# 100 W AC servo motor, 40 mm flange

**Who needs it, and why**
Builders of small robots and placing machines need a compact motor that drives an axis without gearing.

**Performance**
- 100 W: 0.318 N m continuously at 3000 rpm, 1.18 N m for 3 s, and 6000 rpm at most.
- It runs on our 200 V three-phase amplifier, which gives 0.81 A continuously and 3.3 A for 3 s.
- It reports the shaft's angle within one turn in 131,072 counts, known at switch-on, over one serial pair with a 5 V supply.
- No holding brake.

**What it must fit**
- Mounting face: 40 mm square, pilot 30 h7 and 2.5 mm high, two opposite 4.5 mm holes on a 46 mm circle.
- M4 x 12 cap screws with 8 mm washers go in from the motor's side.
- Shaft: 8 h6, ending 25 mm in front of the face, with a 3 x 3 x 12 key 2 mm from the tip.
- Separate power and signal leads, each at least 200 mm long with its M12 plug.

**Limits**
- Behind the face: 80 mm long and 45 mm wide. The cable outlets reach no more than 40 mm from the shaft's axis.
- Mass: 450 g without leads.
- Shaft load while running: 98 N across it at the middle of the key, and 29 N along it either way.
- Air up to 40 °C, on a metal machine face. IP67, except where the shaft comes out.

**Volume, cost and making**
- 50,000 a year, at a factory cost of 60 euros or less with leads.
- We build small electric motors on automated lines. New tools must pay for themselves at this volume.
- Hand work is available only for wiring and leads.

# The design

## What the ratings and the shaft load ask

Rated torque at 3000 rpm gives 0.318 x 314 = 100 W. Peak torque is 3.7 times as high, so it sizes the joints; the rated point sizes the winding.

The 98 N acts 17 mm in front of the mounting face. With bearing centres 2.8 and 52.5 mm behind the face, the front bearing carries 98 x 69.5 / 49.7 = 137 N and the rear one 39 N.

## Fitting it behind a 40 mm face

| Choice | Taken | Alternative, and why it loses |
|---|---|---|
| Housing | Flange, body, rear bracket and cover in a row | Flange and body in one: the 7.4 mm room for a screw's head must then be cut from the side in extra setups, or from the rear along the whole stator, leaving 23 - 3.7 - 18.5 = 0.8 mm of wall |
| Housing metal | Aluminium | Zinc: some 85 g of castings become 85 x 6.6 / 2.7 = 208 g, which takes the motor past 450 g |
| Cable outlets | On top, facing forward | Facing back: the nut ends about 12 mm behind the 72 mm motor, past 80 mm. On the side: 20 + 35.4 = 55 mm wide |
| Winding | One coil on each tooth | Coils across several teeth: their crossing end turns need more copper and more length |
| Angle sensor | Reflecting glass disc, one board | Magnet and chip: the rotor's stray field disturbs a count of only 0.16 arc minute. Light through the disc: a second board, against the cost aim |

The lengths add up to 5 + 47 + 4.5 + 15.5 = 72 mm.

## Torque from a 29 mm stack

Ten magnets run inside twelve teeth. The stack is 84 sheets of 0.35 mm, or 29.4 mm; thin sheets suit the 500 Hz field at 6000 rpm. At the 11.7 mm bore radius, rated torque asks for 0.318 / (2π x 0.0117² x 0.0294) = 12.6 kPa of shear, and peak torque for 47 kPa.

Each coil has 75 turns of 0.23 mm wire, with four coils to a phase. I estimate 0.415 N m/A:

- Rated current: 0.318 / 0.415 = 0.77 A, against 0.81 A.
- Peak current: 1.18 / 0.415 = 2.8 A before the teeth saturate, against 3.3 A.
- Voltage made at 6000 rpm: 0.415 x 628 / √3 = 150 V, against 200 V.
- Copper loss at rated torque: 3 x 0.77² x 9.6 ohm = 17 W with the winding at 20 °C, and about 60% more when winding and magnets are hot. Stack and resin carry it to the body.
- Magnets at 90 °C, some 8% weaker: 0.77 / 0.92 = 0.84 A rated, over 0.81 A, and 3.1 A at peak before saturation.

A magnet pulls outwards with 0.00295 x 0.010 x 628² = 12 N at 6000 rpm. Its glue joint of 4.8 x 33 mm sees under 0.1 MPa, and a glass wrap backs it up. The core's press fit is 0.016 mm and should hold about 40 N m. At 0.007 mm, the loosest pair, that scales to 17 N m. The tightest, 0.025 mm, puts 390 MPa in the core, whose grade must be chosen to bear it.

## One fixed bearing and one that slides

The rear bearing, 6 x 15 x 5, is fixed, because the encoder's gap is next to it. A plate clamps its outer ring against the bracket's shoulder. The front one, 9 x 20 x 6, slides in its seat as the shaft warms. A wave washer presses on it with 35 N, more than the 29 N pull. At 20 mm across, it passes the 23.4 mm stator bore, so the rotor goes in from the rear with this bearing pressed on.

The shaft's highest nominal bending stress is at the grinding run-out under the front bearing's rear edge: 39 N x 47.6 mm on 8.6 mm diameter gives 30 MPa, or 90 MPa if the notch triples it; C45 bears some 250 MPa in rotating bending.

## Holding together with two corners

The mounting screws take two corners, so two M2.5 tie screws use the others. At 1.2 kN each, friction at the joints holds about 2400 x 0.15 x 0.018 = 6.5 N m, and spring pins clock the parts.

The stator is 0.05 mm larger than its bore and drops into a body heated to 180 °C. At 120 °C the aluminium has grown 0.036 mm more than the steel, which leaves 0.014 mm of grip. Should tolerances take that, the pin in the stack's keyway bears peak torque: 66 N, against over 1 kN. The stack is gripped only behind the screw-head room, where the wall is at least 1.3 mm apart from the holes under the power hood.

## Reading the angle

The chip stands 1.5 mm from the disc. The disc is glued after centring to 0.003 mm on the turning shaft: 0.003 / 9 rad is about one arc minute, or some seven counts. A moulded ring carries the board and keeps dust off the disc.

The chip speaks SPI at 3.3 V, so by itself it could use neither the one serial pair nor the 5 V supply. The back of its board therefore also carries a small controller, a line driver and a 3.3 V regulator, each rated for 125 °C.

## Water out, 200 V in

Round joints have 1 mm cord in 0.78 mm of room, a squeeze of 22%. The hoods' gaskets go from 1.3 to 1.05 mm. A nut squeezes a rubber bush on each cable. The bush has 183 mm³ of rubber. Around a 6 mm cable the closed nut has 172 mm³ of room, and the rest stands 0.5 mm out of its front; around the thinnest cable I allow, 5.8 mm, the room is 181 mm³ and still filled. A bush 0.5 mm longer would have 202 mm³ and could stop the nut short. Inside, an insulating holder leads the phase wires through the body wall, and the earth ring sits on a serrated washer on bare metal.

## Materials and processes at 50,000 a year

| Pieces | Material | Process, and what it asks |
|---|---|---|
| Flange, body, bracket | Aluminium A380 | Die-cast with draft; seats and bores turned. Milling from solid would work against the cost aim |
| Cover, hoods, nuts | PBT-GF30 V0 | Injection-moulded; slide for the cover's pad |
| Frames, terminal and encoder holders | PPS-GF40 | Injection-moulded; insulates when hot |
| Gaskets, bushes | Rubber NBR | Moulded |
| Stator sheets | Electrical steel M270-35A | Stamped |
| Shaft | Steel C45 | Turned, milled, ground; run-outs for the wheel |
| Rotor core | Sintered steel | Pressed to shape, bore ground |
| Bearing plate | Galvanised steel DX51D | Stamped |
| Tie screws | Bolt steel 23MnB4 | Headed, thread rolled, hardened |
| Disc hub | Aluminium 6061-T6 | Turned |
| Boards | FR4 | Etched |
| Label | PET | Die-cut |

Bearings, magnets, code disc, chips, seals, connectors, key, hot-surface sign and small screws are bought. Both outlets use the same kind of nut and bush.

## Assembly and service

1. Wind the stator and solder its connection board.
2. Shrink it into the body, fit the terminal holder and board, solder the three tails from the open rear, and pot.
3. Fit flange and wave washer, then the rotor from the rear.
4. Press on the bracket with its clamped bearing and tighten the tie screws.
5. Fit hub, disc, encoder holder and board.
6. Plug in the signal lead and close the cover, then connect earth and phases and close the power hood.

Nut, bush and hood go on each lead before its contacts are crimped. A loop of slack lets the cover come off, so leads and encoder board can be replaced. A potted stator is replaced with its body.

## Check against the brief

- **Power, torque and speed:** within the amplifier's voltage by estimate, but over its rated current once hot. The coils need about a tenth more turns, then new sums for voltage and heat; to be tested, above all peak torque with saturated teeth.
- **Angle:** resolution and angle at switch-on met by the chosen chip's 17 bits, and the 5 V supply by the board's regulator. The serial pair has its line driver, but the controller's program has yet to be written to the amplifier's protocol and tested with it. The three parts beside the chip add cost; the disc's centring error exceeds one count.
- **No brake:** met.
- **Mounting face and shaft:** met; pilot 29.99 mm (h7: 29.979 to 30), shaft 7.995 mm (h6: 7.991 to 8).
- **M4 x 12 screws:** met; 16 mm with the head, in 17 mm of room, and washers in 8.2 mm.
- **Leads:** met, about 250 mm or more with plugs.
- **Size:** met; 72 of 80 mm long, 40 of 45 mm wide plus label and sign, outlets at 35.4 of 40 mm.
- **Mass:** met by estimate, 390 of 450 g.
- **Shaft load:** the shaft's stress is low. The preload exceeds the pull by only 6 N, which the washer's tolerance can use up, so a stronger washer is needed and bearing life worked out with it; both are to be tested.
- **40 °C air:** to be tested. I expect 82 to 93 °C at the body, close to the inner plugs' 105 °C. The angle chip's rating must be asked of its maker, and plugs rated higher fitted if tests come closer. Metal that hot burns a hand at a touch, so a yellow hot-surface sign sits on the side opposite the label, and the instructions must tell the machine's builder to keep hands off the motor.
- **IP67:** to be tested, above all the cable bushes, on the thinnest and the thickest cable allowed, 5.8 and 6.2 mm. The thinnest leaves only 183 - 181 = 2 mm³ of rubber to spare. Around the thickest the closed nut has 163 mm³ of room, so 20 mm³ must leave through its front, and the nut may still stop short. The cable must be ordered to closer limits.
- **Hand work:** planned for wiring and leads only; to be tested on the line.
- **Cost and tool payback:** not costed; parts, tools and labour must be priced. Castings, mouldings, the sintered core and the one-board encoder serve them.

Still open: only a shield guards the front bearing from dirt, so the buyer must say what reaches it; the body wall is 0.8 mm beside the screw heads and under two hood screws and the earth screw, to be sealed with resin if castings leak; and peak current briefly exceeds the phase plug's continuous 3 A, which its maker must allow, or a larger plug replace it.

design.py (build123d, millimetres) builds the pieces and their assembly, and ends with product, the parts list, where each made piece names the folder of its shop programs. Its other words: bodies: what moves as one, the first standing still; joins: how the copies of a body hold; joints: a tree, each at 0 in the pose drawn; flexible: thin and springy; cables: drawn only; order: each copy with the way it comes from, and how far; show: about six seconds of the product at work; set: formed after fitting; in_place: wound, tied or threaded where it sits; yearly: how many are made in a year; spec: the ratings, loads, sizes and flows of such a product; drives: what moves each axis; tools: tool points with their payload; tolerances: datums, sizes and fits that matter, by piece. Part 1 of 2:

FILE: design.py
"""AC servo motor, 100 W, 40 mm flange: ten poles, twelve slots, 17-bit optical encoder, no brake."""
import math

from build123d import *


# The shaft lies along y and points to -y. Stations (..._Y) count back from the mounting face.
SIDE = 40
AXIS_Z = SIDE / 2
LENGTH = 72
LEAD_IN = 0.3
TAP_ROOM = 1.6  # pitches of drilled hole under a blind thread
DRAFT = 1  # mouldings
CAST_DRAFT = 1.5  # rims of flange and bracket
CORE_DRAFT = 4  # cast pockets

# Flange: pilot 30 h7 and two clearance holes for M4 on PCD 46, the usual face of a 40 mm servo motor
FLANGE_T = 5
FLANGE_R = 1.8
PILOT_D, PILOT_H = 29.99, 2.5
MOUNT_PCD, MOUNT_D, MOUNT_ANGLE = 46, 4.5, 135
TIE_PCD, TIE_D, TIE_ANGLE = 48, 2.5, 45
OPENING_D = 12.6
FLANGE_BOSS_D, FLANGE_BOSS_Y = 23.6, 6.5
FLANGE_POCKET_Y = 1.5
FLANGE_RIBS, FLANGE_RIB_W = 6, 1.6

# Spigots with O-rings locate and seal flange, bracket and cover
FRONT_BORE, STATOR_BORE, COVER_BORE = 36, 37, 36
SPIGOT_L, SPIGOT_WALL = 2.7, 1.9
SPIGOT_PLAY, COVER_PLAY = 0.02, 0.14  # in the body's turned bores, and in the cover's moulded one
CORD, GROOVE_W, GROOVE_DEPTH, GROOVE_LAND = 1, 1.3, 0.78, 0.4

# Spring pins ISO 8752, driven into the body, clock flange, bracket and stator
DOWEL_D, DOWEL_L, DOWEL_PROUD, DOWEL_AT = 2, 5, 2, (17.3, 11.8)
DOWEL_WALL, DOWEL_SLOT, DOWEL_CHAMFER = 0.4, 0.24, 0.45
DOWEL_SEAT_DEPTH, DOWEL_HOLE_D, DOWEL_HOLE_DEPTH = DOWEL_L - DOWEL_PROUD + LEAD_IN, DOWEL_D + 0.1, DOWEL_PROUD + 0.5
STATOR_DOWEL_AT = (4.8, 34.6, 17.1)  # its lower end stands in the stack's keyway

# Body: widest at the parting of its die, relieved behind the mounting holes for the heads of M4 cap screws
BODY_Y, BODY_L = FLANGE_T, 47
BODY_PARTING = 31
BODY_DRAFT = 0.6
BODY_R, RELIEF_EDGE_R = 2.5, 0.6
RELIEF_FRONT, RELIEF_MIDDLE = (12.2, 4.8), (14, 3.2)  # distance of the relief's walls from the axis, and its radius
RELIEF_REAR = (13.6, 3.5)
HEAD_WAY, WASHER_WAY = (7.4, 17), (8.2, 3)  # diameter and length of the room for an ISO 4762 M4 screw up to 16 long, and its 8 mm washer
SHRINK_FROM_Y, SLIP_BORE = 24, STATOR_BORE + 0.06  # the stack is gripped behind that room, where the wall is 1.3 or more
TIE_HOLE_D = 3.1
PAD_Z = 23.2  # both hoods stand at this height above the axis
LABEL_Y, LABEL_L, LABEL_H, LABEL_T, LABEL_R = 10.8, 34, 14, 0.1, 1.5
SIGN_Y, SIGN_SIDE, SIGN_T, SIGN_R = 20, 14, 0.1, 1  # the hot-surface sign, on the side opposite the label

# Terminal room in the pad: the earth screw on a bare boss, and a keyed socket for the three phases
POCKET_Z = 20.5
EARTH_X, EARTH_Y, EARTH_BOSS_D = 11.2, 36.1, 6
EARTH_D, EARTH_PITCH, EARTH_L, EARTH_DEPTH = 3, 0.5, 6, 5.8
LOCK_WASHER, LOCK_TEETH = (6, 3.2, 0.4), 9  # DIN 6798 A
TAG_RING, TAG_BARREL, TAG_BARREL_AT = (5.5, 3.2, 0.6), (2.6, 1.4, 3.4), (-5.4, -0.2)
SEAT_W = 2  # of the milled band in which the gasket lies
WINDOW_Y, WINDOW, WINDOW_R, WINDOW_DRAFT = 43.1, (9, 6.6), 1.2, 2
SLEEVE_WALL, SLEEVE_PLAY, SLEEVE_LIP, SLEEVE_RIM = 0.8, 0.05, 0.5, 1.7
TERMINAL_Z, TERMINAL_BOARD, TERMINAL_T, TERMINAL_Y = POCKET_Z + SLEEVE_WALL, (10.2, 5.7), 0.8, 42.65
HEADER, HEADER_PITCH, HEADER_PIN, HEADER_HOLE_D = (10, 3.8, 6), 2.5, 0.64, 0.95  # JST EH, three ways, top entry
HEADER_PINS_Y, HEADER_OFFSET, HEADER_WALL, HEADER_FLOOR, HEADER_MATED = 41.8, 0.3, 0.5, 1.6, 8.1
TAILS_Y, WIRE_D, TAIL_D = 44.3, 1.1, 0.9  # the lead's cores, and the winding's tails

# Rear bracket
BRACKET_Y, BRACKET_T = BODY_Y + BODY_L, 4.5
CORNER_FROM, CORNER_DEPTH = 13.7, 1.8  # open recesses for the tie screws' heads
BRACKET_HUB_D = 23
BRACKET_HOLE_D, BRACKET_TIE_HOLE_D = 11.5, 2.7
RETAINER, RETAINER_GAP = (23, 12.8, 1), 0.15  # the outer ring stands this proud of the hub, so that the plate clamps it
RETAINER_R, RETAINER_ANGLES, RETAINER_HOLE_D = 9.3, (0, 120, 240), 1.8
RETAINER_SCREW_D, RETAINER_SCREW_L, RETAINER_TAP_DEPTH = 1.6, 4, 3.5
TIE_L, TIE_THREAD_L, TIE_SHANK_D = 53.5, 7, 2.2  # class 10.9, tightened to 1.2 kN
TIE_HEAD_D, TIE_HEAD_H, TIE_KEY, TIE_SOCKET = 4.5, 1.6, 1.5, 1

# Encoder cover
COVER_Y = BRACKET_Y + BRACKET_T
COVER_L = LENGTH - COVER_Y
COVER_SQUARE_L, COVER_R = 5.5, 2
COVER_D, COVER_WALL, COVER_EDGE_R = 38.6, 1.6, 0.8
COVER_SEAT_L = 3.2
COVER_SCREWS = [(11.8, 17.8), (-11.8, -17.8)]
COVER_SCREW_D, COVER_SCREW_L, COVER_GRIP = 2, 8, 4.3
COVER_CORE_PCD, COVER_CORE_D = 46, 4.6  # cored corners
NECK_X, EAR_T = -14, 4.2  # the pad's left ear overhangs the way to the mounting screw
COVER_WINDOW, COVER_WINDOW_X = (9, 5.2), -8.3

# Outlet hoods: foot (width, length), box (width, front, back), radius of the shoulders
OUTLET_Z = 35.4
HOOD_H = OUTLET_Z - PAD_Z
FOOT_T, FOOT_R, FOOT_EDGE = 2.5, 1.4, 2
POWER_X, POWER_Y = 8, 30
POWER_FOOT, POWER_BOX, POWER_SHOULDER, POWER_NOTCH = (24, 19), (16.6, 1, 14.8), 1.2, 2.2
SIGNAL_X, SIGNAL_Y = -9, COVER_Y + COVER_SQUARE_L
SIGNAL_FOOT, SIGNAL_BOX, SIGNAL_SHOULDER, SIGNAL_NOTCH = (22, 10), (13.6, 0.3, 9), 3, 0.6
HOOD_WALL, HOOD_FRONT_WALL, HOOD_REAR_WALL, HOOD_EDGE_R, HOOD_DRAFT = 1.6, 2, 1.2, 0.5, 0.7
PLAQUE, PLAQUE_BACK, PLAQUE_DEPTH = (5.2, 2), 3, 0.3
LUG_W, LUG_L = 1.6, 1  # the rib that would stop the nut before it crushes the bush
HOOD_SCREW_D, HOOD_SCREW_L, HOOD_TAP_DEPTH = 1.6, 6, 3.35  # the holes end flat, since two lie over the stator's bore
HOOD_WASHERS = [(3.6, 0.3), (3.1, 0.4)]  # plain and spring washer, captive under each head
TAPPING_D, TAPPING_L, TAPPING_PITCH, TAPPING_PILOT = 1.7, 7, 0.64, 1.35
HOOD_HOLE_D = 2
POWER_GASKET, SIGNAL_GASKET = (15.6, 16.8), (13.4, 8.2)
GASKET_W, GASKET_T, GASKET_R, GASKET_BEAD_R = 1.3, 1.3, 2, 0.55
GASKET_SEAT, GASKET_PLAY = 1.05, 0.1

# Cable glands
CABLE_D, JACKET_END = 6, -2  # the jacket, 5.8 to 6.2 across, ends within the spigot
GLAND_Z = 28.3
GLAND_D, GLAND_PITCH, GLAND_L, GLAND_THREAD_L, GLAND_BORE = 10, 0.75, 7, 4.4, 6.4
NUT_D, NUT_L, NUT_RIB_L, NUT_AF = 14, 10.6, 7.2, 11.8
NUT_RIBS, NUT_GROOVE_W, NUT_GROOVE_DEPTH = 32, 0.7, 0.45
NUT_HOLE_D, NUT_FRONT_T, NUT_GAP = 8, 1.4, LUG_L + 0.2
NUT_MOUTH_D, NUT_MOUTH_L = 10.4, 1.6
BUSH_D, BUSH_BORE, BUSH_SQUEEZE = 9, CABLE_D - 0.4, 0.2  # just fills the closed nut round the thinnest jacket
BUSH_NOSE_D, BUSH_PROUD = 7.8, 0.5

# Bearings (bore, outside, width): the rear one is clamped; the front one slides against a wave washer that is stronger than the rated 29 N of pull
FRONT_BEARING, FRONT_INNER_D, FRONT_BEARING_Y = (9, 20, 6), 12.4, -0.2
REAR_BEARING, REAR_INNER_D, REAR_BEARING_Y = (6, 15, 5), 8.9, 50
SEAT_PLAY, JOURNAL_TIGHT, RACE_DEPTH = 0.01, 0.006, 0.6
WAVE_OD, WAVE_ID, WAVE_T, WAVE_H, WAVE_FREE = 19.6, 16.2, 0.3, 1, 1.5
BRACKET_HUB_L = BRACKET_Y - REAR_BEARING_Y - RETAINER_GAP

# Shaft: end 8 h6 with a DIN 6885 key 3 x 3 x 12
SHAFT_D, SHAFT_OUT, SHAFT_USABLE, SHAFT_CHAMFER = 7.995, 25, 20, 0.5
CENTRE_D = 2.8
KEY_W, KEY_L, KEY_FROM_TIP, KEYWAY_DEPTH, KEY_TIGHT = 3, 12, 2, 1.8, 0.02
KEY_Y = -SHAFT_OUT + KEY_FROM_TIP + KEY_L / 2
COLLAR_D, NECK_D, NECK_CONE, TAIL_Y = 11.5, 7.6, 2, 59
UNDERCUT_W, UNDERCUT_DEPTH = 0.9, 0.2  # run-outs for the grinding wheel
HUB_SCREW_D, HUB_SCREW_L, TAIL_TAP_DEPTH, TAIL_TAP_ROOM, TAIL_CENTRE = 2.5, 6, 5, 1.4, 0.35

# Rotor: ten crowned magnets lie between the ribs of one sintered core, against its collar
POLES = 10
ROTOR_Y, CORE_COLLAR_D, CORE_COLLAR_L, MAGNET_L = 9.4, 20, 1.5, 33
ROTOR_L, MAGNET_Y = CORE_COLLAR_L + MAGNET_L, ROTOR_Y + CORE_COLLAR_L
CORE_AF, CORE_BORE, CORE_TIGHT = 17.8, 9, 0.016  # ground on ground: holds 40 N m, with 250 MPa in the core
MAGNET_W, MAGNET_T, MAGNET_CROWN, MAGNET_CHAMFER = 5.6, 2.3, 9.5, 0.4
RIB_H, RIB_PLAY = 0.35, 0.05
WRAP_T, AIR_GAP = 0.15, 0.35
ROTOR_R = CORE_AF / 2 + MAGNET_T

# Stator: twelve teeth with one needle-wound coil each; sizes along a tooth count from the axis
SLOTS, STATOR_TURN = 12, 15
SHEET_T, SHEETS = 0.35, 84
STACK_Y, STACK_L = 12.7, SHEETS * SHEET_T
STACK_END = STACK_Y + STACK_L
STATOR_D = STATOR_BORE + 0.05  # drops into the body at 180 C; still 0.014 tight at 120 C, where it holds 12 N m
KEYWAY_W, KEYWAY_FLOOR = DOWEL_HOLE_D, STATOR_DOWEL_AT[2] - 0.1
TIP_R = ROTOR_R + WRAP_T + AIR_GAP
TOOTH_W, TOOTH_FROM, TOOTH_TO, YOKE_R, SLOT_CORNER_R = 3, 12.3, 16.6, 16.95, 0.4
NEEDLE_LANE = 1.2  # between the coils, and between the liner's lips in the mouth; it leaves 6.0 mm2 for 75 turns of 0.26 over the enamel
LINER_T, LINER_LAP, LINER_LIP = 0.2, 1.8, 2  # the film stands out past both ends of the stack; after winding its lips are tucked in beside the coils
MOUTH_W = NEEDLE_LANE + 2 * LINER_T
PEG_R, PEG_ANGLES, PEG_D, PEG_L, PEG_HOLE_D = 17.1, (0, 150, 210), 1, 1.4, 1.1
EVENING_ANGLES = (90, 120, 240)  # empty holes like the pegs': with these, one of each two opposite teeth has a hole, and their cogging cancels
FRAME_D, FRAME_T, FRAME_H = 35.6, LINER_LAP, 3.8
COIL_END, COIL_R = 1.7, 1.8
COIL_LEAD_D, COIL_LEAD_AT, COIL_LEAD_PROUD = 0.4, (15.4, 1.3), 0.5
STAR_BOARD_Y = STACK_END + FRAME_H
STAR_BOARD_D, STAR_BOARD_BORE, STAR_BOARD_T = 36.4, 23.6, 0.8
STAKE_D, STAKE_HEAD_D, STAKE_HEAD_H, STAKE_SLOT_W = 1.2, 2, 0.5, 1.4
COIL_HOLE_D, PHASE_HOLE_D = 0.7, 0.8
PHASE_R, PHASE_ANGLES = 15.2, (45, 75, 105)
TAIL_WAY_R, TAIL_WAY_W, TAIL_WAY_ANGLE = 16.5, 4.4, 75  # a flat on the board and a gap in the rear frame let the tails past
POTTING_FROM, POTTING_TO = 8.3, 48.6

# Encoder: a chip under the board lights the disc and reads its lines and its absolute track by reflection
# It bears 0.4 of error in its gap and 0.3 in its place. The disc is centred on the running shaft to 0.003, or one minute of arc, before its glue is cured.
HOLDER_D, HOLDER_H, HOLDER_WALL, HOLDER_PLAY = 32, 7.5, 1.2, 0.1
POST_R, POST_D, POST_ANGLES = 13.6, 4, (60, 180, 300)
BOARD_SCREW_D, BOARD_SCREW_L, BOARD_HOLE_D = 1.6, 12, 1.8
LOCATOR_R, LOCATOR_ANGLES, LOCATOR_D, LOCATOR_L, LOCATOR_BOSS_D, LOCATOR_HOLE_D = 14.2, (0, 210), 1.5, 1.5, 2.8, 1.6
TRACK_R, OPTICAL_GAP, DETECTOR = 9, 1.5, (5, 5, 0.9)
BOARD_Y, BOARD_D, BOARD_T = COVER_Y + HOLDER_H, 32, 1
DISC_D, DISC_BORE, DISC_T = 22, 8, 1
DISC_Y = BOARD_Y - DETECTOR[2] - OPTICAL_GAP - DISC_T
HUB_Y = REAR_BEARING_Y + REAR_BEARING[2]
HUB_NOSE_D, HUB_FLANGE_D, HUB_FLANGE_T, HUB_PROUD = 8.6, 13, 1.2, 0.4
HUB_WEB_Y, HUB_WEB_T, HUB_CBORE_D, HUB_HOLE_D = TAIL_Y + 0.5, 1.5, 5.2, 2.7
HUB_BORE, HUB_SEAT_D = REAR_BEARING[0] - 0.01, DISC_BORE - 0.2  # pressed on the shaft; room to centre the disc
CONTROLLER, LINE_DRIVER, REGULATOR = (5, 5, 0.9), (3, 3, 0.9), (2, 2, 0.8)  # on the board's back, under the loop of wires
CONTROLLER_AT, LINE_DRIVER_AT, REGULATOR_AT = (3, 0), (3, -6), (3, 5)
SOCKET, SOCKET_AT = (7, 4.25, 2.9), (-5, 10.3)  # JST SH, five ways, side entry
SOCKET_ROOM, PLUG_PROUD, PLUG_TIGHT = (6, 3, 2), 2, 0.06

# M12 plugs at the ends of the leads
PLUG_D, PLUG_L, PLUG_RING_L, PLUG_THREAD_D, PLUG_THREAD_L = 14.5, 42, 15, 12, 8

CORNER = (Align.CENTER, Align.CENTER, Align.MIN)
BACK = (0, 1, 0)


def tan(degrees):
    return math.tan(math.radians(degrees))


def polar(radius, degrees):
    return radius * math.cos(math.radians(degrees)), radius * math.sin(math.radians(degrees))


def turned(corner, degrees):
    """(u, v) or (u, v, corner radius), turned about the origin."""
    cos, sin = polar(1, degrees)
    return corner[0] * cos - corner[1] * sin, corner[0] * sin + corner[1] * cos, *corner[2:]


def diagonal(pcd, degrees):
    return [polar(pcd / 2, degrees), polar(pcd / 2, degrees + 180)]


def across(y):
    """The plane square to the shaft at y; its coordinates are x and z."""
    return Plane.XZ.offset(-y)


def facing_back(y, x, z):
    """For a hole that is drilled from the rear."""
    return Plane((x, y, z), z_dir=BACK)


def outline(corners, plane=Plane.XY):
    """A closed outline through (u, v) or (u, v, corner radius)."""
    with BuildSketch(plane) as sketch:
        points = [c[:2] for c in corners]
        turn = sum(a[0] * b[1] - b[0] * a[1] for a, b in zip(points, points[1:] + points[:1]))
        Polygon(*(points if turn > 0 else points[::-1]), align=None)
        for c in corners:
            if len(c) > 2:
                fillet(sketch.vertices().sort_by_distance((c[0], c[1], 0))[0], c[2])
    return sketch.sketch


def rounded(plane, at, size, radius, grow=0.0):
    """A rounded rectangle, larger all round by grow."""
    with BuildSketch(plane) as sketch:
        with Locations(at):
            RectangleRounded(size[0] + 2 * grow, size[1] + 2 * grow, radius + grow)
    return sketch.sketch


def circles(plane, places, d):
    with BuildSketch(plane) as sketch:
        with Locations(*places):
            Circle(d / 2)
    return sketch.sketch


def housing_outline(y, half, relief, radius):
    """The square section: full at the tie screws' corners, relieved behind the mounting holes."""
    wall, root = relief
    corners = [(half, half, radius), (-wall, half, RELIEF_EDGE_R), (-wall, wall, root), (-half, wall, RELIEF_EDGE_R)]
    return outline(corners + [(-u, -v, r) for u, v, r in corners], across(y))


def spigot(bore, y, way, play=SPIGOT_PLAY):
    """The outside of a spigot that rises from y, as (radius, y) from its root to its end."""
    r, floor = (bore - play) / 2, bore / 2 - GROOVE_DEPTH
    steps = [(r, 0), (r, GROOVE_LAND), (floor, GROOVE_LAND), (floor, GROOVE_LAND + GROOVE_W), (r, GROOVE_LAND + GROOVE_W), (r, SPIGOT_L - LEAD_IN), (r - LEAD_IN, SPIGOT_L)]
    return [(u, y + way * v) for u, v in steps]


def foot_screws(foot):
    """The four screws of a hood, from the middle of its front edge."""
    return [(side * (foot[0] / 2 - FOOT_EDGE), y) for y in (FOOT_EDGE, foot[1] - FOOT_EDGE) for side in (-1, 1)]


def tube(outside, bore, length):
    with BuildPart() as part:
        Cylinder(outside / 2, length, align=CORNER)
        Hole(bore / 2)
    return part.part


# ---------------------------------------------------------------- housing

def flange_pockets():
    """The cored ring between bearing boss and spigot, with its ribs left standing."""
    top = FLANGE_T + SPIGOT_L + 1
    lean = (top - FLANGE_POCKET_Y) * tan(CORE_DRAFT)
    inner, outer = FLANGE_BOSS_D / 2 - 0.2, FRONT_BORE / 2 - SPIGOT_WALL + 0.1
    with BuildPart() as pockets:
        revolve(outline([(inner, top), (inner + lean, FLANGE_POCKET_Y, 1), (outer - lean, FLANGE_POCKET_Y, 1), (outer, top)]), Axis.Y)
        rib_top = FLANGE_T - 0.5
        half = FLANGE_RIB_W / 2
        root = half + (rib_top - FLANGE_POCKET_Y + 1) * tan(CORE_DRAFT)
        rib = outline([(-root, FLANGE_POCKET_Y - 1), (root, FLANGE_POCKET_Y - 1), (half, rib_top, 0.5), (-half, rib_top, 0.5)])
        for k in range(FLANGE_RIBS // 2):
            extrude(rib.rotate(Axis.Y, k * 360 / FLANGE_RIBS), amount=outer + 1, both=True, mode=Mode.SUBTRACT)
        fillet(pockets.edges().filter_by(GeomType.LINE).filter_by(lambda e: e.center().Y < FLANGE_POCKET_Y + 0.1), 0.5)
    return pockets.part


def flange_plate(front, back):
    return [rounded(across(y), (0, 0), (SIDE, SIDE), FLANGE_R, -y * tan(CAST_DRAFT)) for y in (front, back)]


def make_flange():
    pilot, seat, opening = PILOT_D / 2, (FRONT_BEARING[1] + SEAT_PLAY) / 2, OPENING_D / 2
    floor, end = FRONT_BEARING_Y - WAVE_H, FLANGE_T + SPIGOT_L
    middle = (FLANGE_BOSS_D + FRONT_BORE) / 4 - 1
    with BuildPart() as flange:
        loft(flange_plate(0, FLANGE_T), ruled=True)
        revolve(outline([(0, -PILOT_H), (pilot - 0.4, -PILOT_H), (pilot, 0.4 - PILOT_H), (pilot, 0), (0, 0)]), Axis.Y)
        revolve(outline([(0, FLANGE_T), *spigot(FRONT_BORE, FLANGE_T, 1), (middle, end), (middle, FLANGE_BOSS_Y), (0, FLANGE_BOSS_Y)]), Axis.Y)
        add(flange_pockets(), mode=Mode.SUBTRACT)
        revolve(outline([(0, -PILOT_H), (opening + LEAD_IN, -PILOT_H), (opening, LEAD_IN - PILOT_H), (opening, floor), (seat, floor),
                         (seat, FLANGE_BOSS_Y - 0.5), (seat + 0.5, FLANGE_BOSS_Y), (0, FLANGE_BOSS_Y)]), Axis.Y, mode=Mode.SUBTRACT)
        with Locations(across(0)):
            with Locations(*diagonal(MOUNT_PCD, MOUNT_ANGLE)):
                CounterSinkHole(MOUNT_D / 2, MOUNT_D / 2 + 0.25, counter_sink_angle=90)
            with Locations(*diagonal(TIE_PCD, TIE_ANGLE)):
                CounterSinkHole(TIE_D / 2, TIE_D / 2 + LEAD_IN, counter_sink_angle=90)
        with Locations(facing_back(FLANGE_T, *DOWEL_AT)):
            CounterSinkHole(DOWEL_HOLE_D / 2, DOWEL_HOLE_D / 2 + LEAD_IN, DOWEL_HOLE_DEPTH, counter_sink_angle=90)
    return flange.part


def body_half(y):
    """Half the body's width, y behind its front face."""
    return SIDE / 2 - abs(y - BODY_PARTING) * tan(BODY_DRAFT)


def body_outside(stock=0.0):
    """The body with its pad, before anything is hollowed."""
    front, rear = -stock, BODY_L + stock
    slope = [(b - a) / BODY_PARTING for a, b in zip(RELIEF_FRONT, RELIEF_MIDDLE)]
    relief_front = [a + s * front for a, s in zip(RELIEF_FRONT, slope)]
    relief_rear = (RELIEF_REAR[0] - (rear - BODY_PARTING) * tan(BODY_DRAFT), RELIEF_REAR[1])
    start, end = POWER_Y - BODY_Y, POWER_Y + POWER_FOOT[1] - BODY_Y
    left = lambda y: 2 * POWER_X - body_half(y)
    with BuildPart() as body:
        loft([housing_outline(front, body_half(front), relief_front, BODY_R), housing_outline(BODY_PARTING, SIDE / 2, RELIEF_MIDDLE, BODY_R)], ruled=True)
        loft([housing_outline(BODY_PARTING, SIDE / 2, RELIEF_REAR, BODY_R), housing_outline(rear, body_half(rear), relief_rear, BODY_R)], ruled=True)
        foot = SIDE / 2 - BODY_R - 1
        pad = [(body_half(start), start, FOOT_R), (SIDE / 2, BODY_PARTING), (body_half(end), end, FOOT_R), (left(end), end, FOOT_R), (left(BODY_PARTING), BODY_PARTING), (left(start), start, FOOT_R)]
        extrude(outline(pad, Plane.XY.offset(foot)), amount=PAD_Z + stock - foot)
    return body.part


POWER_MIDDLE = (POWER_X, POWER_Y + POWER_FOOT[1] / 2 - BODY_Y)
POWER_TAPS = [(POWER_X + x, POWER_Y + y - BODY_Y) for x, y in foot_screws(POWER_FOOT)]
EARTH_AT = (EARTH_X, EARTH_Y - BODY_Y)
GASKET_SEAT_SIZE = [s + 2 * GASKET_PLAY for s in POWER_GASKET]


def window(at, z, grow=0.0):
    """The section of the window from the terminal room into the bore."""
    return rounded(Plane.XY.offset(z), at, WINDOW, WINDOW_R, grow + (z - POCKET_Z) * tan(WINDOW_DRAFT))


def body_pocket():
    """The terminal room in the pad, with the earth boss left standing, and the window."""
    size = [s - 2 * GASKET_W for s in POWER_GASKET]
    seat, top, low = PAD_Z - GASKET_SEAT, PAD_Z + 1, 12
    boss = lambda z: rounded(Plane.XY.offset(z), (EARTH_AT[0] + 2, EARTH_AT[1] - 2), (EARTH_BOSS_D + 4, EARTH_BOSS_D + 4), EARTH_BOSS_D / 2, (PAD_Z - z) * tan(CORE_DRAFT))
    with BuildPart() as pocket:
        loft([rounded(Plane.XY.offset(z), POWER_MIDDLE, size, 1, (z - seat) * tan(CORE_DRAFT)) for z in (POCKET_Z, top)], ruled=True)
        fillet(pocket.faces().sort_by(Axis.Z)[0].edges(), 0.5)
        loft([boss(POCKET_Z - 1), boss(top + 1)], ruled=True, mode=Mode.SUBTRACT)
        loft([window((POWER_X, WINDOW_Y - BODY_Y), z) for z in (low, POCKET_Z + 0.6)], ruled=True)
    return pocket.part


def make_body():
    front, rear, slip = FRONT_BORE / 2, STATOR_BORE / 2, SLIP_BORE / 2
    shoulder, grip = STACK_Y - BODY_Y, SHRINK_FROM_Y - BODY_Y
    with BuildPart() as body:
        add(body_outside())
        revolve(outline([(0, 0), (front + LEAD_IN, 0), (front, LEAD_IN), (front, shoulder), (slip, shoulder), (slip, grip - 1), (rear, grip),
                         (rear, BODY_L - LEAD_IN), (rear + LEAD_IN, BODY_L), (0, BODY_L)]), Axis.Y, mode=Mode.SUBTRACT)
        add(body_pocket(), mode=Mode.SUBTRACT)
        with BuildSketch(Plane.XY.offset(PAD_Z)), Locations(POWER_MIDDLE):
            RectangleRounded(*GASKET_SEAT_SIZE, GASKET_R + GASKET_PLAY)
            RectangleRounded(*[s - 2 * SEAT_W for s in GASKET_SEAT_SIZE], GASKET_R + GASKET_PLAY - SEAT_W, mode=Mode.SUBTRACT)
        extrude(amount=-GASKET_SEAT, mode=Mode.SUBTRACT)
        for d, length in (HEAD_WAY, WASHER_WAY):
            extrude(circles(across(0), diagonal(MOUNT_PCD, MOUNT_ANGLE), d), amount=length, dir=BACK, mode=Mode.SUBTRACT)
        extrude(circles(across(0), diagonal(TIE_PCD, TIE_ANGLE), TIE_HOLE_D), amount=BODY_L, dir=BACK, mode=Mode.SUBTRACT)
        for places, d, pitch, depth in ((POWER_TAPS, HOOD_SCREW_D, 0.35, HOOD_TAP_DEPTH), ([EARTH_AT], EARTH_D, EARTH_PITCH, EARTH_DEPTH)):
            with Locations(*[(x, y, PAD_Z) for x, y in places]):
                Hole(d / 2, depth)
                Hole((d - pitch) / 2, depth + TAP_ROOM * pitch)
        with Locations(across(0) * Pos(DOWEL_AT), facing_back(BODY_L, *DOWEL_AT), (STATOR_DOWEL_AT[0], STATOR_DOWEL_AT[1] - BODY_Y, POCKET_Z)):
            CounterSinkHole(DOWEL_D / 2, DOWEL_D / 2 + LEAD_IN, DOWEL_SEAT_DEPTH, counter_sink_angle=90)
    return body.part


def bracket_plate(front, back):
    """Widest at the back, where its die parts."""
    less = lambda y: (BRACKET_T - y) * tan(CAST_DRAFT)
    return [housing_outline(y, SIDE / 2 - 0.05 - less(y), (RELIEF_REAR[0] - 0.1 - less(y), RELIEF_REAR[1]), BODY_R) for y in (front, back)]


def bracket_corners():
    with BuildPart() as corners:
        for way in (1, -1):
            recess = [(way * CORNER_FROM, way * CORNER_FROM, 3), (way * SIDE, way * CORNER_FROM), (way * SIDE, way * SIDE), (way * CORNER_FROM, way * SIDE)]
            extrude(outline(recess, across(BRACKET_T - CORNER_DEPTH)), amount=CORNER_DEPTH + 1, dir=BACK)
    return corners.part


def bracket_front(stock=0.0):
    """As (radius, y), from the inside of the front spigot, through the cored ring and over the hub, to the axis."""
    rim, hub = STATOR_BORE / 2 - SPIGOT_WALL, BRACKET_HUB_D / 2
    return [(rim, -SPIGOT_L), (rim - SPIGOT_L * tan(CORE_DRAFT), 0, 0.8), (hub + BRACKET_HUB_L * tan(CORE_DRAFT), 0, 1), (hub - stock * tan(CORE_DRAFT), -BRACKET_HUB_L - stock), (0, -BRACKET_HUB_L - stock)]


POSTS = [polar(POST_R, a) for a in POST_ANGLES]
LOCATORS = [polar(LOCATOR_R, a) for a in LOCATOR_ANGLES]
RETAINER_SCREWS = [polar(RETAINER_R, a) for a in RETAINER_ANGLES]


def make_bracket():
    seat, hole, stop = (REAR_BEARING[1] + SEAT_PLAY) / 2, BRACKET_HOLE_D / 2, HUB_Y - BRACKET_Y
    rear, end = (HOLDER_D + HOLDER_PLAY) / 2, BRACKET_T + SPIGOT_L
    with BuildPart() as bracket:
        loft(bracket_plate(0, BRACKET_T), ruled=True)
        add(bracket_corners(), mode=Mode.SUBTRACT)
        revolve(outline([(0, 1), (rear, 1), *spigot(STATOR_BORE, 0, -1), *bracket_front()]), Axis.Y)
        revolve(outline([*spigot(COVER_BORE, BRACKET_T, 1, COVER_PLAY), (rear + LEAD_IN, end), (rear, end - LEAD_IN), (rear, BRACKET_T)]), Axis.Y)
        revolve(outline([(0, -BRACKET_HUB_L), (seat + LEAD_IN, -BRACKET_HUB_L), (seat, LEAD_IN - BRACKET_HUB_L), (seat, stop), (hole, stop), (hole, BRACKET_T), (0, BRACKET_T)]), Axis.Y, mode=Mode.SUBTRACT)
        for places, d in ((diagonal(TIE_PCD, TIE_ANGLE), BRACKET_TIE_HOLE_D), (COVER_SCREWS, COVER_SCREW_D), (POSTS, BOARD_SCREW_D), (LOCATORS[:1], LOCATOR_HOLE_D)):
            extrude(circles(across(0), places, d), amount=BRACKET_T, dir=BACK, mode=Mode.SUBTRACT)
        with Locations(across(0)), Locations(DOWEL_AT):
            CounterSinkHole(DOWEL_HOLE_D / 2, DOWEL_HOLE_D / 2 + LEAD_IN, DOWEL_HOLE_DEPTH, counter_sink_angle=90)
        with Locations(across(-BRACKET_HUB_L)), Locations(*RETAINER_SCREWS):
            Hole(RETAINER_SCREW_D / 2, RETAINER_TAP_DEPTH)
            Hole((RETAINER_SCREW_D - 0.35) / 2, RETAINER_TAP_DEPTH + TAP_ROOM * 0.35)
    return bracket.part


def make_bearing_retainer():
    with BuildPart() as plate:
        add(tube(*RETAINER))
        with Locations(*RETAINER_SCREWS):
            Hole(RETAINER_HOLE_D / 2)
    return plate.part


SIGNAL_MIDDLE = (SIGNAL_X, SIGNAL_Y + SIGNAL_FOOT[1] / 2 - COVER_Y)
SIGNAL_TAPS = [(SIGNAL_X + x, SIGNAL_Y + y - COVER_Y) for x, y in foot_screws(SIGNAL_FOOT)]


def cover_room():
    seat, inside, back = COVER_BORE / 2, COVER_D / 2 - COVER_WALL, COVER_L - COVER_WALL
    lean = COVER_SEAT_L / 2 * tan(0.5)
    return outline([(0, 0), (seat + LEAD_IN, 0), (seat + lean, LEAD_IN), (seat - lean, COVER_SEAT_L), (inside + 0.05, COVER_SEAT_L + 0.5), (inside - (back - COVER_SQUARE_L) * tan(DRAFT), back, 0.6), (0, back)])


def cover_window():
    with BuildPart() as window:
        loft([rounded(Plane.XY.offset(z), (COVER_WINDOW_X, SIGNAL_MIDDLE[1]), COVER_WINDOW, 1, (z - PAD_Z) * tan(DRAFT)) for z in (11, PAD_Z)], ruled=True)
    return window.part


def make_cover():
    less = lambda y: abs(y - COVER_SQUARE_L) * tan(DRAFT)
    left, right = SIGNAL_X - SIGNAL_FOOT[0] / 2, SIGNAL_X + SIGNAL_FOOT[0] / 2

    def pad(y):
        ear, d = PAD_Z - EAR_T + less(y), less(y)
        return outline([(right - d, 10), (right - d, PAD_Z), (left + d, PAD_Z), (left + d, ear, 0.8), (NECK_X + d, ear, 1), (NECK_X + d, 10)], across(y))

    with BuildPart() as cover:
        loft([housing_outline(y, SIDE / 2 - less(y), (RELIEF_REAR[0] - less(y), RELIEF_REAR[1]), COVER_R) for y in (0, COVER_SQUARE_L)], ruled=True)
        revolve(outline([(0, COVER_SQUARE_L), (COVER_D / 2, COVER_SQUARE_L), (COVER_D / 2 - less(COVER_L), COVER_L, COVER_EDGE_R), (0, COVER_L)]), Axis.Y)
        loft([pad(COVER_SQUARE_L), pad(COVER_L)], ruled=True)
        revolve(cover_room(), Axis.Y, mode=Mode.SUBTRACT)
        add(cover_window(), mode=Mode.SUBTRACT)
        extrude(rounded(Plane.XY.offset(PAD_Z), SIGNAL_MIDDLE, SIGNAL_GASKET, GASKET_R, GASKET_PLAY), amount=-GASKET_SEAT, mode=Mode.SUBTRACT)
        extrude(circles(Plane.XY.offset(PAD_Z), SIGNAL_TAPS, TAPPING_PILOT), amount=-EAR_T - 0.1, mode=Mode.SUBTRACT)
        extrude(circles(across(0), diagonal(COVER_CORE_PCD, TIE_ANGLE), COVER_CORE_D), amount=COVER_SQUARE_L - COVER_WALL, dir=BACK, mode=Mode.SUBTRACT)
        extrude(circles(across(0), COVER_SCREWS, COVER_SCREW_D + 0.3), amount=COVER_GRIP, dir=BACK, mode=Mode.SUBTRACT)
        for x, z in COVER_SCREWS:  # open seats for the screws' heads
            with BuildSketch(across(COVER_GRIP)):
                SlotCenterPoint((x, z + math.copysign(2, z)), (x, z), 4.1)
            extrude(amount=COVER_SQUARE_L - COVER_GRIP, dir=BACK, mode=Mode.SUBTRACT)
    return cover.part


# ---------------------------------------------------------------- outlets

def hood_room(box, shoulder):
    size = (box[0] - 2 * HOOD_WALL - 0.4, box[2] - box[1] - HOOD_REAR_WALL - HOOD_FRONT_WALL)
    with BuildPart() as room:
        extrude(rounded(Plane.XY, (0, box[1] + HOOD_FRONT_WALL + size[1] / 2), size, 1.8), amount=HOOD_H - HOOD_WALL, taper=HOOD_DRAFT)
        fillet(room.faces().sort_by(Axis.Z)[-1].edges(), max(shoulder - HOOD_WALL, 0.6))
    return room.part


def hood_outside(foot, box, shoulder, notch):
    """A hood on z = 0; the front edge of its foot lies at y = 0."""
    lean, half = HOOD_H * tan(HOOD_DRAFT), box[0] / 2

    def plan(z):  # scalloped corners leave room at the front screws
        d = z * tan(HOOD_DRAFT)
        right = [(half - notch - d, box[1] + d), (half - notch - d, box[1] + notch + d, 0.7 * notch), (half + 1, box[1] + notch + d), (half + 1, box[2] - d)]
        return outline(right + [(-x, *rest) for x, *rest in right[::-1]], Plane.XY.offset(z))

    with BuildPart() as part:
        extrude(outline([(-half, 0), (half, 0), (half - lean, HOOD_H, shoulder), (lean - half, HOOD_H, shoulder)], across(0)), amount=box[2] + 1, dir=BACK)
        loft([plan(-1), plan(HOOD_H + 1)], ruled=True, mode=Mode.INTERSECT)
        fillet(part.faces().sort_by(Axis.Y)[-1].edges().filter_by(lambda e: e.center().Z > 0.1), HOOD_EDGE_R)
        fillet(part.faces().sort_by(Axis.Z)[-1].edges().sort_by(Axis.Y)[0], HOOD_EDGE_R)
        extrude(rounded(Plane.XY, (0, foot[1] / 2), foot, FOOT_R), amount=FOOT_T, taper=HOOD_DRAFT)
    return part.part


def hood(foot, box, shoulder, notch):
    axis, root = GLAND_Z - PAD_Z, box[1] + 1
    with BuildPart() as part:
        add(hood_outside(foot, box, shoulder, notch))
        extrude(circles(across(root), [(0, axis)], GLAND_D), amount=root + GLAND_L)
        chamfer(part.faces().sort_by(Axis.Y)[0].edges(), 0.4)
        extrude(outline([(-LUG_W / 2 - 0.05, axis), (LUG_W / 2 + 0.05, axis), (LUG_W / 2, HOOD_H), (-LUG_W / 2, HOOD_H)], across(root)), amount=root + LUG_L)
        add(hood_room(box, shoulder), mode=Mode.SUBTRACT)
        extrude(circles(across(-GLAND_L), [(0, axis)], GLAND_BORE), amount=-GLAND_L - box[1] - HOOD_FRONT_WALL - 0.6, taper=0.6, mode=Mode.SUBTRACT)
        extrude(rounded(Plane.XY.offset(HOOD_H), (0, box[2] - PLAQUE_BACK), PLAQUE, 0.5), amount=-PLAQUE_DEPTH, mode=Mode.SUBTRACT)
        extrude(circles(Plane.XY, foot_screws(foot), HOOD_HOLE_D), amount=FOOT_T, mode=Mode.SUBTRACT)
    return part.part


def make_power_hood():
    return hood(POWER_FOOT, POWER_BOX, POWER_SHOULDER, POWER_NOTCH)


def make_signal_hood():
    return hood(SIGNAL_FOOT, SIGNAL_BOX, SIGNAL_SHOULDER, SIGNAL_NOTCH)


def gasket(size):
    with BuildPart() as ring:
        extrude(rounded(Plane.XY, (0, 0), size, GASKET_R), amount=GASKET_T)
        extrude(rounded(Plane.XY, (0, 0), size, GASKET_R, -GASKET_W), amount=GASKET_T, mode=Mode.SUBTRACT)
        fillet(ring.edges().filter_by(Plane.XY), GASKET_BEAD_R)
    return ring.part


def make_power_gasket():
    return gasket(POWER_GASKET)


def make_signal_gasket():
    return gasket(SIGNAL_GASKET)


WINDOW_AT = (POWER_X, WINDOW_Y)
HEADER_PINS = [(POWER_X + k * HEADER_PITCH, HEADER_PINS_Y) for k in (1, 0, -1)]
TAILS = [(x, TAILS_Y) for x, _ in HEADER_PINS]


def sleeve_room(top):
    with BuildPart() as room:
        loft([rounded(Plane.XY.offset(z), WINDOW_AT, [s - 2 * (SLEEVE_PLAY + SLEEVE_WALL) for s in WINDOW], WINDOW_R - 0.4, (z - POCKET_Z) * tan(WINDOW_DRAFT)) for z in (11, top)], ruled=True)
    return room.part


def make_terminal_holder():
    """Lines the body's window down past the bore's edge, and walls the terminal board in. Its origin is the motor's."""
    half, rear = TERMINAL_BOARD[0] / 2 + SLEEVE_PLAY, TERMINAL_Y + TERMINAL_BOARD[1] / 2 + SLEEVE_PLAY
    front = TERMINAL_Y - TERMINAL_BOARD[1] / 2
    tray = lambda grow, start: [(POWER_X - half - grow, start), (POWER_X + half + grow, start), (POWER_X + half + grow, rear + grow, 0.6 + grow), (POWER_X - half - grow, rear + grow, 0.6 + grow)]
    bore = STATOR_BORE / 2
    with BuildPart() as holder:
        loft([window(WINDOW_AT, z, -SLEEVE_PLAY) for z in (11, POCKET_Z)], ruled=True)
        revolve(outline([(0, front - 1), (bore + 0.1, front - 1), (bore + 0.1, STACK_END + 0.5), (bore - SLEEVE_LIP, STACK_END + 1), (bore - SLEEVE_LIP, rear + 2), (0, rear + 2)]), Axis.Y, mode=Mode.SUBTRACT)
        extrude(outline(tray(SLEEVE_WALL, front), Plane.XY.offset(POCKET_Z)), amount=SLEEVE_WALL + SLEEVE_RIM)
        extrude(outline(tray(0, front - 1), Plane.XY.offset(TERMINAL_Z)), amount=SLEEVE_RIM, mode=Mode.SUBTRACT)
        add(sleeve_room(TERMINAL_Z), mode=Mode.SUBTRACT)
    return holder.part


def on_terminal_board(places):
    return [(x - POWER_X, y - TERMINAL_Y) for x, y in places]


def make_terminal_board():
    with BuildPart() as board:
        with BuildSketch():
            RectangleRounded(*TERMINAL_BOARD, 0.6)
            for places, d in ((HEADER_PINS, HEADER_HOLE_D), (TAILS, PHASE_HOLE_D)):
                with Locations(*on_terminal_board(places)):
                    Circle(d / 2, mode=Mode.SUBTRACT)
        extrude(amount=TERMINAL_T)
    return board.part


HEADER_ROOM = (HEADER[0] - 2 * HEADER_WALL, HEADER[1] - HEADER_WALL)


def header_pins(low, high):
    with BuildPart() as pins:
        with Locations((0, 0, low)), GridLocations(HEADER_PITCH, 0, 3, 1):
            Box(HEADER_PIN, HEADER_PIN, high - low, align=CORNER)
    return pins.part


def make_phase_socket():
    """Its pins stand nearer the closed side, so that the plug goes in one way only; their ends are clipped."""
    with BuildPart() as socket:
        with Locations((0, -HEADER_OFFSET)):
            Box(*HEADER, align=CORNER)
        with Locations((0, -HEADER_OFFSET - HEADER_WALL / 2, HEADER_FLOOR)):
            Box(*HEADER_ROOM, HEADER[2], align=CORNER, mode=Mode.SUBTRACT)
        add(header_pins(-TERMINAL_T - 1, HEADER[2] - 0.9))
    return socket.part


def make_phase_plug():
    with BuildPart() as plug:
        with Locations((0, -HEADER_OFFSET - HEADER_WALL / 2, HEADER_FLOOR)):
            Box(HEADER_ROOM[0] + PLUG_TIGHT, HEADER_ROOM[1], HEADER_MATED - HEADER_FLOOR, align=CORNER)
        with Locations((0, -HEADER_OFFSET, HEADER[2] + 0.1)):
            Box(HEADER[0] - HEADER_WALL, HEADER[1], HEADER_MATED - HEADER[2] - 0.1, align=CORNER)
        add(header_pins(0, HEADER[2]), mode=Mode.SUBTRACT)
    return plug.part


NUT_THREAD_END = GLAND_L - NUT_GAP + 1
NUT_FLOOR = NUT_L - NUT_FRONT_T


def nut_outside():
    def ribs(z):
        r = NUT_D / 2 - z * tan(0.7)
        step, half = 360 / NUT_RIBS, math.degrees(NUT_GROOVE_W / NUT_D)
        tooth = [(r, -step / 2 + half + 1), (r, step / 2 - half - 1), (r - NUT_GROOVE_DEPTH, step / 2 - half + 1.5), (r - NUT_GROOVE_DEPTH, step / 2 + half - 1.5)]
        return outline([polar(u, a + k * step) for k in range(NUT_RIBS) for u, a in tooth], Plane.XY.offset(z))

    corner = NUT_D / 2 - NUT_GROOVE_DEPTH - 0.1  # the hexagon stays within the grooves' floors
    with BuildPart() as nut:
        with BuildSketch(Plane.XY.offset(NUT_RIB_L)):
            RegularPolygon(NUT_AF / 2, 6, major_radius=False)
        extrude(amount=NUT_L - NUT_RIB_L, taper=DRAFT)
        revolve(outline([(0, NUT_RIB_L), (corner, NUT_RIB_L), (corner - 0.06, NUT_L - 0.7), (corner - 0.8, NUT_L), (0, NUT_L)], Plane.XZ), Axis.Z, mode=Mode.INTERSECT)
        loft([ribs(0), ribs(NUT_RIB_L)], ruled=True)
    return nut.part


def nut_room(tapped=True):
    mouth, core, hole = NUT_MOUTH_D / 2, (GLAND_D - GLAND_PITCH) / 2, NUT_HOLE_D / 2
    thread = [(GLAND_D / 2, NUT_MOUTH_L), (GLAND_D / 2, NUT_THREAD_END), (core, NUT_THREAD_END)] if tapped else [(core, NUT_MOUTH_L)]
    return outline([(0, 0), (mouth + 0.1, 0), (mouth, NUT_MOUTH_L), *thread, (core - 0.08, NUT_FLOOR), (hole + 0.03, NUT_FLOOR), (hole, NUT_L), (0, NUT_L)], Plane.XZ)


def make_gland_nut():
    with BuildPart() as nut:
        add(nut_outside())
        revolve(nut_room(), Axis.Z, mode=Mode.SUBTRACT)
    return nut.part


def make_gland_bush():
    """Drawn free: the cable stretches it to fill the nut, which then shortens it against the spigot."""
    start, bore = GLAND_L - NUT_GAP - BUSH_SQUEEZE, BUSH_BORE / 2
    shoulder, end = NUT_FLOOR - start, NUT_L + BUSH_PROUD - start
    with BuildPart() as bush:
        revolve(outline([(bore, 0), (BUSH_D / 2, 0, 0.3), (BUSH_D / 2, shoulder), (BUSH_NOSE_D / 2, shoulder), (BUSH_NOSE_D / 2, end, 0.4), (bore, end)], Plane.XZ), Axis.Z)
    return bush.part


def make_label():
    with BuildPart() as label:
        extrude(rounded(Plane.XY, (0, 0), (LABEL_L, LABEL_H), LABEL_R), amount=LABEL_T)
    return label.part


def make_warning_sign():
    """Hot surface: a bar under three waves. The black of its print is drawn as openings over the dark paint."""
    half, rise = SIGN_SIDE / 2, SIGN_SIDE * math.sqrt(3) / 4
    wave = [(-0.3, -2.4), (0.3, -1.4), (-0.3, -0.4), (0.3, 0.6)]
    with BuildPart() as sign:
        extrude(outline([(-half, -rise, SIGN_R), (half, -rise, SIGN_R), (0, rise, SIGN_R)]), amount=SIGN_T)
        extrude(outline([(-3.5, -4.2), (3.5, -4.2), (3.5, -3.4), (-3.5, -3.4)]), amount=SIGN_T, mode=Mode.SUBTRACT)
        for x in (-1.8, 0, 1.8):
            extrude(outline([(x + u - 0.25, v) for u, v in wave] + [(x + u + 0.25, v) for u, v in wave[::-1]]), amount=SIGN_T, mode=Mode.SUBTRACT)
    return sign.part


# ---------------------------------------------------------------- rotor

FRONT_JOURNAL_D, REAR_JOURNAL_D, CORE_SEAT_D = FRONT_BEARING[0] + JOURNAL_TIGHT, REAR_BEARING[0] + JOURNAL_TIGHT, CORE_BORE + CORE_TIGHT
STEP_Y = SHAFT_USABLE - SHAFT_OUT
COLLAR_Y = FRONT_BEARING_Y + FRONT_BEARING[2]
ROTOR_END = ROTOR_Y + ROTOR_L


def make_shaft():
    end, front, seat, rear = SHAFT_D / 2, FRONT_JOURNAL_D / 2, CORE_SEAT_D / 2, REAR_JOURNAL_D / 2
    tip, centre = -SHAFT_OUT, CENTRE_D / 2
    with BuildPart() as shaft:
        revolve(outline([
            (0, tip + centre / tan(30)), (centre, tip), (end - SHAFT_CHAMFER, tip), (end, tip + SHAFT_CHAMFER), (end, STEP_Y), (front - 0.2, STEP_Y), (front, STEP_Y + 0.4),
            (front, COLLAR_Y), (COLLAR_D / 2, COLLAR_Y), (COLLAR_D / 2, ROTOR_Y), (seat, ROTOR_Y), (seat, ROTOR_END), (NECK_D / 2, ROTOR_END + NECK_CONE),
            (NECK_D / 2, REAR_BEARING_Y), (rear, REAR_BEARING_Y), (rear, TAIL_Y - 0.4), (rear - 0.4, TAIL_Y), (0, TAIL_Y)]), Axis.Y)
        for r, y in ((front, COLLAR_Y - UNDERCUT_W), (seat, ROTOR_Y), (rear, REAR_BEARING_Y)):
            revolve(outline([(r - UNDERCUT_DEPTH, y), (r + 1, y), (r + 1, y + UNDERCUT_W), (r - UNDERCUT_DEPTH, y + UNDERCUT_W)]), Axis.Y, mode=Mode.SUBTRACT)
        with BuildSketch(Plane.XY.offset(end - KEYWAY_DEPTH)):
            with Locations((0, KEY_Y)):
                SlotOverall(KEY_L, KEY_W - KEY_TIGHT, rotation=90)
        extrude(amount=KEY_W, mode=Mode.SUBTRACT)
        with Locations(Plane((0, TAIL_Y, 0), z_dir=BACK)):
            CounterSinkHole(HUB_SCREW_D / 2, HUB_SCREW_D / 2 + TAIL_CENTRE, TAIL_TAP_DEPTH, counter_sink_angle=60)
            Hole((HUB_SCREW_D - 0.45) / 2, TAIL_TAP_DEPTH + TAIL_TAP_ROOM)
    return shaft.part


def make_key():
    with BuildPart() as key:
        with BuildSketch():
            SlotOverall(KEY_L, KEY_W)
        extrude(amount=KEY_W)
        chamfer(key.edges().filter_by(Plane.XY), 0.2)
    return key.part


def core_outline():
    """Ten flats, with a rib at each corner that fits the magnets' chamfers."""
    flat, half = CORE_AF / 2, MAGNET_W / 2 - MAGNET_CHAMFER + RIB_PLAY
    pocket = [(flat + RIB_H, -half - RIB_H), (flat, -half), (flat, half), (flat + RIB_H, half + RIB_H)]
    return outline([turned(corner, k * 360 / POLES) for k in range(POLES) for corner in pocket])


def make_rotor_core():
    with BuildPart() as core:
        extrude(core_outline(), amount=ROTOR_L)
        Cylinder(CORE_COLLAR_D / 2, CORE_COLLAR_L, align=CORNER)
        Hole(CORE_BORE / 2)
        chamfer(core.edges().filter_by(GeomType.CIRCLE).filter_by(lambda e: e.radius < CORE_AF / 2), LEAD_IN)
    return core.part


def make_magnet():
    """Its flat lies on x = 0."""
    with BuildPart() as magnet:
        with BuildSketch() as section:
            with Locations((MAGNET_T - MAGNET_CROWN, 0)):
                Circle(MAGNET_CROWN)
            Rectangle(MAGNET_T + 1, MAGNET_W, align=(Align.MIN, Align.CENTER), mode=Mode.INTERSECT)
            chamfer(section.vertices().group_by(Axis.X)[0], MAGNET_CHAMFER)
        extrude(amount=MAGNET_L)
    return magnet.part


def make_magnet_wrap():
    return tube(2 * (ROTOR_R + WRAP_T), 2 * ROTOR_R, MAGNET_L)


# ---------------------------------------------------------------- stator

HALF_SLOT = 180 / SLOTS
PEGS = [polar(PEG_R, a) for a in PEG_ANGLES]
YOKE_HOLES = [polar(PEG_R, a) for a in PEG_ANGLES + EVENING_ANGLES]


def beside_lane(u, width):
    """The point, u along the tooth, on the side of a lane of that width down the middle of the slot."""
    return u, u * tan(HALF_SLOT) - width / 2 / math.cos(math.radians(HALF_SLOT))


def slot_wall(inset):
    """Half the slot beside the tooth along x, from the shoe to the yoke; inset: from the iron."""
    flank, radius = TOOTH_W / 2 + inset, SLOT_CORNER_R - inset
    bend = math.acos(TOOTH_TO / YOKE_R)
    return [(TOOTH_FROM + inset, flank, radius), (TOOTH_TO - inset, flank, radius), (TOOTH_TO - inset, (YOKE_R - inset) * math.sin(bend))]


def both_sides(corners):
    """With their mirror images on the next tooth."""
    return [*corners, *[turned((c[0], -c[1], *c[2:]), 2 * HALF_SLOT) for c in corners[::-1]]]


def open_slot():
    """The slot with its mouth, which runs out into the bore."""
    return both_sides([beside_lane(TIP_R - 1, MOUTH_W), beside_lane(TOOTH_FROM, MOUTH_W), *slot_wall(0)])

def keyway(way=1):
    """The notch in the stack's back that runs over the dowel; way = -1 as the front frame sees it."""
    x, half = STATOR_DOWEL_AT[0], KEYWAY_W / 2
    corners = [(x - half, STATOR_BORE / 2), (x - half, KEYWAY_FLOOR, 0.2), (x + half, KEYWAY_FLOOR, 0.2), (x + half, STATOR_BORE / 2)]
    return [turned((u, -way * v, *r), -way * STATOR_TURN) for u, v, *r in corners]


def toothed_ring(d):
    slot = outline(open_slot())
    with BuildSketch() as ring:
        Circle(d / 2)
        Circle(TIP_R, mode=Mode.SUBTRACT)
        with PolarLocations(0, SLOTS):
            add(slot, mode=Mode.SUBTRACT)
    return ring.sketch


def make_lamination():
    with BuildPart() as sheet:
        extrude(toothed_ring(STATOR_D), amount=SHEET_T)
        extrude(outline(keyway()), amount=SHEET_T, mode=Mode.SUBTRACT)
        with Locations(*YOKE_HOLES):
            Hole(PEG_HOLE_D / 2)
    return sheet.part


def make_slot_liner():
    inside, outside, lip = NEEDLE_LANE, NEEDLE_LANE - 2 * LINER_T, TOOTH_FROM + LINER_T + LINER_LIP
    back = both_sides([beside_lane(lip, outside), beside_lane(TOOTH_FROM, outside), *slot_wall(0)])
    face = both_sides([beside_lane(lip, inside), beside_lane(TOOTH_FROM + LINER_T, inside), *slot_wall(LINER_T)])
    with BuildPart() as liner:
        extrude(outline(back + face[::-1], Plane.XY.offset(-LINER_LAP)), amount=STACK_L + 2 * LINER_LAP)
    return liner.part


def coil_space(z):
    """The twelve-sided ring in which the end turns lie."""
    with BuildSketch(Plane.XY.offset(z)) as ring:
        RegularPolygon(TOOTH_TO - LINER_T, SLOTS, major_radius=False, rotation=HALF_SLOT)
        RegularPolygon(TOOTH_FROM + LINER_T, SLOTS, major_radius=False, rotation=HALF_SLOT, mode=Mode.SUBTRACT)
    return ring.sketch


def end_frame():
    """Insulates the stack's end: a bar on each tooth, up which the liners lap, a cheek at its tip, a wall behind the coils, and pegs into the stack."""
    with BuildPart() as frame:
        extrude(toothed_ring(FRAME_D), amount=FRAME_H)
        extrude(coil_space(FRAME_T), amount=FRAME_H, mode=Mode.SUBTRACT)
        with Locations(*PEGS):
            Cone(PEG_D / 2 - 0.1, PEG_D / 2, PEG_L, align=(Align.CENTER, Align.CENTER, Align.MAX))
    return frame.part


def make_front_frame():
    with BuildPart() as frame:
        add(end_frame())
        extrude(outline(keyway(-1)), amount=FRAME_H, mode=Mode.SUBTRACT)
    return frame.part


def make_rear_frame(staked=True):
    """With a gap for the tails, and three pins that are heat-staked over the connection board."""
    spare = STAKE_HEAD_H * (STAKE_HEAD_D / STAKE_D) ** 2
    with BuildPart() as frame:
        add(end_frame())
        with Locations((0, 0, FRAME_T)), PolarLocations(YOKE_R, 1, -TAIL_WAY_ANGLE):
            Box(3, TAIL_WAY_W, FRAME_H, align=CORNER, mode=Mode.SUBTRACT)
        with Locations((0, 0, FRAME_H)), Locations(*PEGS):
            Cylinder(STAKE_D / 2, STAR_BOARD_T + (0 if staked else spare), align=CORNER)
        if staked:
            with Locations((0, 0, FRAME_H + STAR_BOARD_T)), Locations(*PEGS):
                Cylinder(STAKE_HEAD_D / 2, STAKE_HEAD_H, align=CORNER)
    return frame.part


COIL_LEADS = [(COIL_LEAD_AT[0], side * COIL_LEAD_AT[1]) for side in (-1, 1)]


def make_coil():
    """On the tooth along x, round a stack that stands on z = 0."""
    high = STACK_L + 2 * (FRAME_T + COIL_END)
    shoe, root, bend = slot_wall(LINER_T)
    side = [beside_lane(shoe[0], NEEDLE_LANE), beside_lane(bend[0] - 0.15, NEEDLE_LANE), bend, root, shoe]
    ends = [rounded(Plane.YZ.offset(u), (0, STACK_L / 2), (2 * beside_lane(u, NEEDLE_LANE)[1], high), COIL_R) for u in (shoe[0], root[0])]
    with BuildPart() as coil:
        loft(ends, ruled=True)
        with Locations((TOOTH_TO, 0, STACK_L / 2)):
            Box(TOOTH_TO, TOOTH_TO, STACK_L + 2 * FRAME_T, mode=Mode.SUBTRACT)
        for way in (1, -1):
            extrude(outline([(u, way * v, *r) for u, v, *r in side], Plane.XY.offset(-FRAME_T)), amount=STACK_L + 2 * FRAME_T)
        extrude(circles(Plane.XY.offset(STACK_L + FRAME_T + 1), COIL_LEADS, COIL_LEAD_D), amount=FRAME_H - FRAME_T - 1 + STAR_BOARD_T + COIL_LEAD_PROUD)
    return coil.part


def make_connection_board():
    with BuildPart() as board:
        with BuildSketch():
            Circle(STAR_BOARD_D / 2)
            Circle(STAR_BOARD_BORE / 2, mode=Mode.SUBTRACT)
            with PolarLocations(TAIL_WAY_R, 1, -TAIL_WAY_ANGLE):
                Rectangle(5, STAR_BOARD_D, align=(Align.MIN, Align.CENTER), mode=Mode.SUBTRACT)
            for angle in PEG_ANGLES:
                with PolarLocations(PEG_R + 1, 1, angle):
                    SlotCenterToCenter(2, STAKE_SLOT_W, mode=Mode.SUBTRACT)
            with PolarLocations(0, SLOTS), Locations(*COIL_LEADS):
                Circle(COIL_HOLE_D / 2, mode=Mode.SUBTRACT)
            with Locations(*[polar(PHASE_R, -a) for a in PHASE_ANGLES]):
                Circle(PHASE_HOLE_D / 2, mode=Mode.SUBTRACT)
        extrude(amount=STAR_BOARD_T)
    return board.part


def slot_resin():
    """The section of what the coils and the liner leave free in a slot."""
    between_lips, lip, bend = NEEDLE_LANE - 2 * LINER_T, TOOTH_FROM + LINER_T + LINER_LIP, slot_wall(LINER_T)[2]
    widths = [(TIP_R - 1, MOUTH_W), (TOOTH_FROM, MOUTH_W), (TOOTH_FROM, between_lips), (lip, between_lips), (lip, NEEDLE_LANE), (bend[0] - 0.15, NEEDLE_LANE)]
    return outline(both_sides([*[beside_lane(u, width) for u, width in widths], bend]))
